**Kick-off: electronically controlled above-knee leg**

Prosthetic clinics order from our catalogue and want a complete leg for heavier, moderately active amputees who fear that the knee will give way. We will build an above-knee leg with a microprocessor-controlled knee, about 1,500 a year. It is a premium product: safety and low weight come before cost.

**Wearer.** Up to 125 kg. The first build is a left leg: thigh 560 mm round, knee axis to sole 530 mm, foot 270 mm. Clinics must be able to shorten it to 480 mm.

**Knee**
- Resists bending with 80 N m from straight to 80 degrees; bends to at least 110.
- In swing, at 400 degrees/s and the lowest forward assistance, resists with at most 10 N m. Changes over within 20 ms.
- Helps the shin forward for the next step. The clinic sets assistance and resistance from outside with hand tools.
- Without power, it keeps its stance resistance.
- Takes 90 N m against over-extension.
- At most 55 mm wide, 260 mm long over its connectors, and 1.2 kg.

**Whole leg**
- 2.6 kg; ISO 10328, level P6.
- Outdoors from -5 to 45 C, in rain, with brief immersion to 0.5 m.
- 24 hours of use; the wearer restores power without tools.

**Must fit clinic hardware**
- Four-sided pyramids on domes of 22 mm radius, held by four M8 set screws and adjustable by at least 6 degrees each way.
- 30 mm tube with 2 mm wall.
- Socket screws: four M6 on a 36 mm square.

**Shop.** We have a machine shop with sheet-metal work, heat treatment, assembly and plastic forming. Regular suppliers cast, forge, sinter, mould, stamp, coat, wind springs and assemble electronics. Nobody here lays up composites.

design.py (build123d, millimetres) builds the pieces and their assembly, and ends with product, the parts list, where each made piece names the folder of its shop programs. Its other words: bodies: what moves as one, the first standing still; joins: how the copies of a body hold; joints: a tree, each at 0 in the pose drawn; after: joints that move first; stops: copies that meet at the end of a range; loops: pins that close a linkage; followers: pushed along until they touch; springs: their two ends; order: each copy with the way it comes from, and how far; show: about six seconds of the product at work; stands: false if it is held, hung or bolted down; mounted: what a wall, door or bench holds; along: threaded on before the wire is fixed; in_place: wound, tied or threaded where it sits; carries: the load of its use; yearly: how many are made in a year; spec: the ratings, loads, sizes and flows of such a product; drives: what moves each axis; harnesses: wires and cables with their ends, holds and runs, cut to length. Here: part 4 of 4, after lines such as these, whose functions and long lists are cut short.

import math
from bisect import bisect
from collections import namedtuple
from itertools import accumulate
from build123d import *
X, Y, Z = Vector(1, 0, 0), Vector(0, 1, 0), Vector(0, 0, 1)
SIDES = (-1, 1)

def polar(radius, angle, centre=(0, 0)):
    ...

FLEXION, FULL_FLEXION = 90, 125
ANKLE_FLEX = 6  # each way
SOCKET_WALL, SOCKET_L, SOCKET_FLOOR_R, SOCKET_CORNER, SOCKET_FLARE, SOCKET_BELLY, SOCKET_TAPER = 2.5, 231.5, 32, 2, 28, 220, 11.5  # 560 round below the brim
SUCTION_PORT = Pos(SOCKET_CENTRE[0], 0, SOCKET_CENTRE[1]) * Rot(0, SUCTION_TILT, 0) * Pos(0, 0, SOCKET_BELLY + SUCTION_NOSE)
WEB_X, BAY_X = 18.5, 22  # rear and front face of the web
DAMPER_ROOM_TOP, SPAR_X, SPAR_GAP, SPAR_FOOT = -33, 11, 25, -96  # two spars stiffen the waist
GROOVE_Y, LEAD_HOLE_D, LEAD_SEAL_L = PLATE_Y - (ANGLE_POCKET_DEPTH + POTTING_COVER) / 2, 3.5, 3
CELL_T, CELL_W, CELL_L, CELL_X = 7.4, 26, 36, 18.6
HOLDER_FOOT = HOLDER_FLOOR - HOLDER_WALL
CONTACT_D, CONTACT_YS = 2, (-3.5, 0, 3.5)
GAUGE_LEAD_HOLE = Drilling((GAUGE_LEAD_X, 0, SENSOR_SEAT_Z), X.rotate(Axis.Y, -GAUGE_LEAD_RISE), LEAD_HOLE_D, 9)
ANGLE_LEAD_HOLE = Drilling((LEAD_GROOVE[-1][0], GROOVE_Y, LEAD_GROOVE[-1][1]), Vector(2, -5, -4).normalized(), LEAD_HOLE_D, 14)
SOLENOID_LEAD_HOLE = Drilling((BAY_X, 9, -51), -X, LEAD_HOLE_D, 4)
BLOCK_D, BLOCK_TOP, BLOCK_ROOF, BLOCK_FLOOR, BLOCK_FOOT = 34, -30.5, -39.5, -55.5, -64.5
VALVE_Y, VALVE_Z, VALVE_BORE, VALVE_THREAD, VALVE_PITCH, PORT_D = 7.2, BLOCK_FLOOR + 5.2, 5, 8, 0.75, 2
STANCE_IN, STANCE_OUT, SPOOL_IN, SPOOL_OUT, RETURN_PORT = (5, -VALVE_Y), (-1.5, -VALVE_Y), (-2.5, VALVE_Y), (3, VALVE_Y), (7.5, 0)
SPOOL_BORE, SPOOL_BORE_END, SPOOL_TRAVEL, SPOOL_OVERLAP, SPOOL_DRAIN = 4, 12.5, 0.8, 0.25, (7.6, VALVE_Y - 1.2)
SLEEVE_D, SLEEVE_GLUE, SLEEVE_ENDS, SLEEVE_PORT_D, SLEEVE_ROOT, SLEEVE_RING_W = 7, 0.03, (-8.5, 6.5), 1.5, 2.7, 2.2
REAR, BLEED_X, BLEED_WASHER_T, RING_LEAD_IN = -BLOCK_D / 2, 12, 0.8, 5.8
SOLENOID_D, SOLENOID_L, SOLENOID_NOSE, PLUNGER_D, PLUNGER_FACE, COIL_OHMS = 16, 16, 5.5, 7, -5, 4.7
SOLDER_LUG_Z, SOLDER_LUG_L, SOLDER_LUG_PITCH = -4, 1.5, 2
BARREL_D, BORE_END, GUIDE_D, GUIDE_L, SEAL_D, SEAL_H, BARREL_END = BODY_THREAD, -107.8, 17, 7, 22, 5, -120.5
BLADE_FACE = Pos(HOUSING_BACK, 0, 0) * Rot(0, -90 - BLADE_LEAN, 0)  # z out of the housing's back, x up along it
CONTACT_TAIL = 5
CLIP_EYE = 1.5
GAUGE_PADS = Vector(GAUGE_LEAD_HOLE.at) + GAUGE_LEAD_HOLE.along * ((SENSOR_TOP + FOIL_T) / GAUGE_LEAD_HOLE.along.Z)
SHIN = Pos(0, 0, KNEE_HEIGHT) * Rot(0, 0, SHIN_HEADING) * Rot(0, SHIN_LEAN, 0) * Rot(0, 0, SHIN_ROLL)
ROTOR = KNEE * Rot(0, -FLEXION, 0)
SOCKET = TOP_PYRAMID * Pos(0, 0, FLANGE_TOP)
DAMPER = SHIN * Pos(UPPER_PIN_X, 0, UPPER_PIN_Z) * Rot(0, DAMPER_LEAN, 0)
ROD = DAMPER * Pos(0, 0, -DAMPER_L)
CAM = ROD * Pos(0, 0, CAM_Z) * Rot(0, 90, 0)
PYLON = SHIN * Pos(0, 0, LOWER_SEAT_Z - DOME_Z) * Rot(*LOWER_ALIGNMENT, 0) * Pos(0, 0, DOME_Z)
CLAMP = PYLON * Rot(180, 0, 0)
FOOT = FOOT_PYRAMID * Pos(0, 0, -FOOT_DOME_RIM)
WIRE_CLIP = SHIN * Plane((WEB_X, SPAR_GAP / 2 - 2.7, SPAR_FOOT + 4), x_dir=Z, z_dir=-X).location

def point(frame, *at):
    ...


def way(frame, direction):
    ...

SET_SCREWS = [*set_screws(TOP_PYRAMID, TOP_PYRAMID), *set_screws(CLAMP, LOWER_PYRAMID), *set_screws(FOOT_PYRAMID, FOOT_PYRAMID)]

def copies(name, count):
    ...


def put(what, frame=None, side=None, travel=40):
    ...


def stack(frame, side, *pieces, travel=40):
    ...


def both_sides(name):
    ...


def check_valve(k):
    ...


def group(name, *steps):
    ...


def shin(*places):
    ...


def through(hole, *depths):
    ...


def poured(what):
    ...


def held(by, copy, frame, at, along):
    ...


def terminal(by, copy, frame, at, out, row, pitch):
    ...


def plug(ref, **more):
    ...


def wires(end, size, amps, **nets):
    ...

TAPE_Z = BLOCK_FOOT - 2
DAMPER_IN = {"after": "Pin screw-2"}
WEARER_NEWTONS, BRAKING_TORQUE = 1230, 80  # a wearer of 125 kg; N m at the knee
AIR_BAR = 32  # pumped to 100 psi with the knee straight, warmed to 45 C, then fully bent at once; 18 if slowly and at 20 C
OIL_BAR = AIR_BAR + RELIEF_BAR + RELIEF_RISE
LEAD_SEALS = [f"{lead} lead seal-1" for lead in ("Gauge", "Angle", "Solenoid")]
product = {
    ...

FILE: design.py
    # Supply: the cell, 3.6 to 4.2 V, 0.92 A at most, through a 1.5 A fuse (J1); from it 3.0 V, 25 mA (U2), for processor, radio and sensors.
    # Solenoid: on the cell, switched by Q2 (J4): 0.9 A for 20 ms, then held at 0.2 A. Angle sensor: I2C (J2). Heel and toe bridge: amplifiers U4 and U5 (J3).
    # There is no stop switch: without current the spool's spring shuts it, and the knee keeps its stance resistance.
    "harnesses": [
        {"name": "Battery lead", "after": "Board screw-1",
         "ends": {"cell": terminal("solder", "Battery contact-2", SHIN, (CELL_X + CONTACT_TAIL, 0, HOLDER_FOOT - 0.8), -Z, -Y, CONTACT_YS[2]), "main": plug("J1")},
         "runs": [["cell", 36, "main"]],
         "wires": wires("cell", "AWG28", 0.5, BAT="red", NTC="white", GND="black")},
        # Each leg's two gauges are opposite arms of one bridge. They are soldered to the flex link, which completes both bridges, and the lead to the pads in its middle.
        {"name": "Gauge lead", "after": "Strain gauge-4",
         "ends": {"gauges": terminal("solder", "Gauge flex link-1", SHIN, GAUGE_PADS, GAUGE_LEAD_HOLE.along, Y, 0.65), "main": plug("J3", fitted_in_place=True, after="Board screw-1")},
         "runs": [{"via": ["gauges", 64, *through(GAUGE_LEAD_HOLE, -11, 6), "main"], "cover": "sleeve"}],
         "wires": wires("gauges", "AWG32", 0.01, HEEL_P="green", HEEL_N="white", VDD="red", GND="black", TOE_P="blue", TOE_N="yellow")},
        {"name": "Angle lead", "after": "Angle board screw-1",
         "ends": {"sensor": {"board": "Angle sensor board-1", "ref": "J1", "by": "solder", "out": way(SHIN, X)}, "main": plug("J2", fitted_in_place=True)},
         "holds": {"upper": held("glue", "Frame-1", SHIN, (18.5, GROOVE_Y, -9), -Z), "lower": held("glue", "Frame-1", SHIN, (20.1, GROOVE_Y, -30), -Z)},
         "runs": [["sensor", 15, "upper", 21.5, "lower"], {"via": ["lower", 42, *through(ANGLE_LEAD_HOLE, 2, 11), "main"], "cover": "sleeve"}],
         "wires": wires("sensor", "AWG32", 0.01, SENSOR="red", SDA="blue", SCL="yellow", GND="black")},
        # It is sealed into the frame first; once the damper is in, it is soldered to the solenoid's lugs, under adhesive shrink sleeves.
        {"name": "Solenoid lead", "after": "Board screw-1",
         "ends": {"coil": {**terminal("solder", "Solenoid-1", DAMPER, (REAR + SOLDER_LUG_Z, VALVE_Y, VALVE_Z - SOLENOID_D / 2 - SOLDER_LUG_L), -Z, Y, SOLDER_LUG_PITCH), **DAMPER_IN}, "main": plug("J4")},
         "holds": {"side": {**held("tape", "Cylinder barrel-1", DAMPER, (0, BARREL_D / 2 + 0.8, TAPE_Z), X), **DAMPER_IN},
                   "front": {"tie": "Cylinder barrel-1", "at": point(DAMPER, *polar(BARREL_D / 2 + 0.8, 62), TAPE_Z - 8), "along": way(DAMPER, -Z), **DAMPER_IN},
                   "web": {"by": "Wire clip-1", "at": point(WIRE_CLIP, 0, 0, CLIP_EYE), "along": way(SHIN, -Z)}, "spar": held("glue", "Frame-1", SHIN, (WEB_X - 1.5, SPAR_GAP / 2 - 0.9, -64), -Z)},
         "runs": [["coil", 28, point(DAMPER, -11, 11, TAPE_Z), "side", 13, "front", 70, *shin((11, 13, -118)), "web", 29, "spar", 30, *through(SOLENOID_LEAD_HOLE, 4, 0), "main"]],
         "wires": wires("coil", "AWG28", 0.5, VBAT="black", COIL="grey")},
    ],
    "order": [
        group("piston", put("Piston-1"), put("Piston O-ring-1", ROD, Z)),
        group("rod", put("Piston rod-1"), *stack(ROD, Z, "Clamp shim-1", *copies("Swing valve shim", 2), "@piston", *copies("Extension shim", 2), "Clamp shim-2", "Piston nut-1", *check_valve(4))),
        group("gland", put("Gland-1"), put("Rod wiper-1", ROD, -Z)),
        group("extension needle", put("Extension needle-1"), put("Needle O-ring-2", ROD, -Z)),
        group("rod eye", put("Rod eye-1"), put("Pivot bush-3", ROD, -Y), put("Pivot bush-4", ROD, Y)),
        group("cam", put("Extension cam-1"), put("Cam O-ring-1", ROD, X)),
        group("stance needle", put("Stance needle-1"), put("Needle O-ring-1", ROD, X)),
        group("valve block", put("Valve block-1"), *stack(ROD, Z, *check_valve(1), *check_valve(2), "Relief ball-1", "Relief spring-1", "Relief screw-1"), *stack(ROD, -Z, *check_valve(3)),
              *stack(ROD, -X, "@stance needle", "Stance bezel-1", copies("Bezel screw", 2), "Valve sleeve-1", "Spool spring-1", "Valve spool-1", "Solenoid O-ring-1", ["Solenoid-1", "Solenoid plunger-1"])),
        group("reservoir", put("Reservoir cap-1"), *both_sides("Pivot bush"), *stack(ROD, -X, "Air valve-1", "Air valve cap-1")),
        group("damper", put("Cylinder barrel-1"), put("Rod bushing-1", ROD, -Z), put("@rod", ROD, Z, 90), *stack(ROD, -Z, "Rod seal-1", "@gland", "Needle spring-1", "@extension needle", "@rod eye", travel=75),
              put("@cam", ROD, -X), put("Cam clip-1", CAM, -X, 10), *stack(ROD, Z, "Barrel O-ring-1", "@valve block", "Bladder-1", "@reservoir"),
              *stack(ROD, X, "Bleed washer-1", "Bleed screw-1")),  # after it is filled, under vacuum, with 20 ml of suspension oil
        group("rotor", put("Rotor-1"), put("Pyramid-1", ROTOR, Z), put("Pyramid pin-1", ROTOR, Y),
              put("Encoder magnet-1", SHIN, Y), *both_sides("Knee bush"), put("@damper", ROD, -Z), put("Upper damper pin-1", SHIN, Y)),
        group("load sensor", put("Load sensor body-1"), put("Gauge flex link-1", SHIN, Z),
              *({"put": [gauge], "path": [way(SHIN, X * 9 * face), way(SHIN, Z * 30)]} for gauge, face in zip(copies("Strain gauge", 4), 2 * SIDES)), poured("Gauge potting-1")),
        group("battery holder", put("Battery holder-1"), put(copies("Battery contact", 3), SHIN, -Z)),
        group("cover", put("Cover-1"), *stack(SHIN, -X, "Vent membrane-1", copies("Light pipe", 2))),
        group("battery cap", put("Battery cap-1"), put("Cap gasket-1", SHIN, -Z)),
        put("Frame-1"), *both_sides("Axle bush"), put("@load sensor", SHIN, -Z), *({"put": [screw], "path": [way(SHIN, Z * 28), way(SHIN, X * -60)]} for screw in copies("Sensor screw", 4)),
        put("Wire clip-1", SHIN, -X, 60), put("Bumper-1", SHIN, -X),
        put("@battery holder", SHIN, Z, 75), *stack(SHIN, X, "Main board-1", copies("Board screw", 4)),
        *stack(SHIN, Y, "Angle sensor board-1", copies("Angle board screw", 2)),
        poured(LEAD_SEALS), poured("Angle potting-1"), *stack(SHIN, X, "Cover gasket-1", "@cover"), put(copies("Cover screw", 6), SHIN, -X, 65),
        {"put": ["@rotor"], "path": [way(SHIN, Z * 25 - X * 2.5), way(SHIN, X * -70)]},
        put(["Knee axle-1", "Lower damper pin-1"], SHIN, Y, 55), *both_sides("Pin screw"),

        put("Inner side plate-1", SHIN, -Y), put("Outer side plate-1", SHIN, Y), *both_sides("Axle screw"), *both_sides("Side plate screw"),
        put("Guard bow-1", SHIN, -X), *both_sides("Bow screw"),
        *stack(SHIN, Z, "Battery-1", "@battery cap", travel=60),
        group("pylon", put("Pylon-1"), put("Tube adapter-1", PYLON, -Z), put("Tube clamp-1", PYLON, Z), put("Pinch bolt-1", CLAMP, Y)),
        put("@pylon", PYLON, -Z), *(put(f"Alignment set screw-{k + 1}", SET_SCREWS[k], Z) for k in range(4, 8)),
        group("foot", put("Sole spring-1"), put("Heel wedge-1", FOOT, Z), put("Foot blade-1", FOOT, Z, 60), put(copies("Toe bolt", 2), FOOT, -Z), *stack(FOOT, Z, copies("Toe washer", 2), copies("Toe nut", 2)),
              {"put": ["Foot sock-1"], "in_place": "opened"}, {"put": ["Foot shell-1"], "in_place": "opened"},  # both are stretched on, toe first
              group("ankle", put("Ankle housing-1"), *stack(FOOT, Z, "Pyramid dowel-1", "Foot pyramid-1"), put("Foot pyramid bolt-1", FOOT, -Z)),
              put("@ankle", FOOT, X), *stack(FOOT * BLADE_FACE, Z, copies("Blade washer", 2), copies("Blade bolt", 2))),
        put("@foot", FOOT, -Z), *(put(f"Alignment set screw-{k + 1}", SET_SCREWS[k], Z) for k in range(8, 12)),
        group("socket", put("Socket adapter-1"), *stack(SOCKET, Z, copies("Socket spacer", 4), copies("Socket O-ring", 4), "Socket-1"),
              *stack(SOCKET, Z, "Socket plate-1", copies("Socket screw", 4), "End pad-1", travel=SOCKET_L + 40), put("Suction valve-1", SOCKET * SUCTION_PORT, Z)),
        put("@socket", SOCKET, Z), *(put(f"Alignment set screw-{k + 1}", SET_SCREWS[k], Z, 15) for k in (0, 1, 3)),
        {"put": ["Alignment set screw-3"], "path": [way(SET_SCREWS[2], Z * 15), way(SHIN, Y * 40)]},
    ],
    "show": [{"move": {"knee": -FLEXION}, "seconds": 1},
             *[{"move": {"ankle": ANKLE_FLEX}, "seconds": 0.3}, {"move": {"ankle": -ANKLE_FLEX}, "seconds": 0.5}, {"move": {"solenoid": SPOOL_TRAVEL}, "seconds": 0.1},
               {"move": {"knee": 60 - FLEXION, "ankle": 0}, "seconds": 0.55}, {"move": {"knee": -FLEXION, "solenoid": 0}, "seconds": 0.55}] * 2,
             {"move": {"knee": 0}, "seconds": 1}],
    "carries": [{"on": ["Sole spring-1"], "newtons": WEARER_NEWTONS, "way": way(FOOT, Z)}],
    "stands": False,
    "mounted": ["Socket-1"],  # on the wearer's thigh
    "spec": {"grams": 2600, "volts": 3.7, "watts": 0.1, "run_hours": 24, "celsius": [-5, 45], "use": "outdoor, wet",
             "loads": [{"joint": "knee", "newton_metres": BRAKING_TORQUE}, {"in": "Cylinder barrel-1", "bar": OIL_BAR}, {"in": "Reservoir cap-1", "bar": AIR_BAR}],
             "work": [{"drive": "solenoid", "by": "motor", "out": "spool", "travel": SPOOL_TRAVEL, "rated": 2}],
             "flows": [{"of": "oil", "bar": OIL_BAR, "in": point(DAMPER, *SPOOL_IN, BLOCK_FLOOR + 1), "out": point(DAMPER, *SPOOL_OUT, VALVE_Z + SLEEVE_ROOT),
                        "open": {"solenoid": SPOOL_TRAVEL}, "shut": {"solenoid": 0}, "bore": 1}]},
}
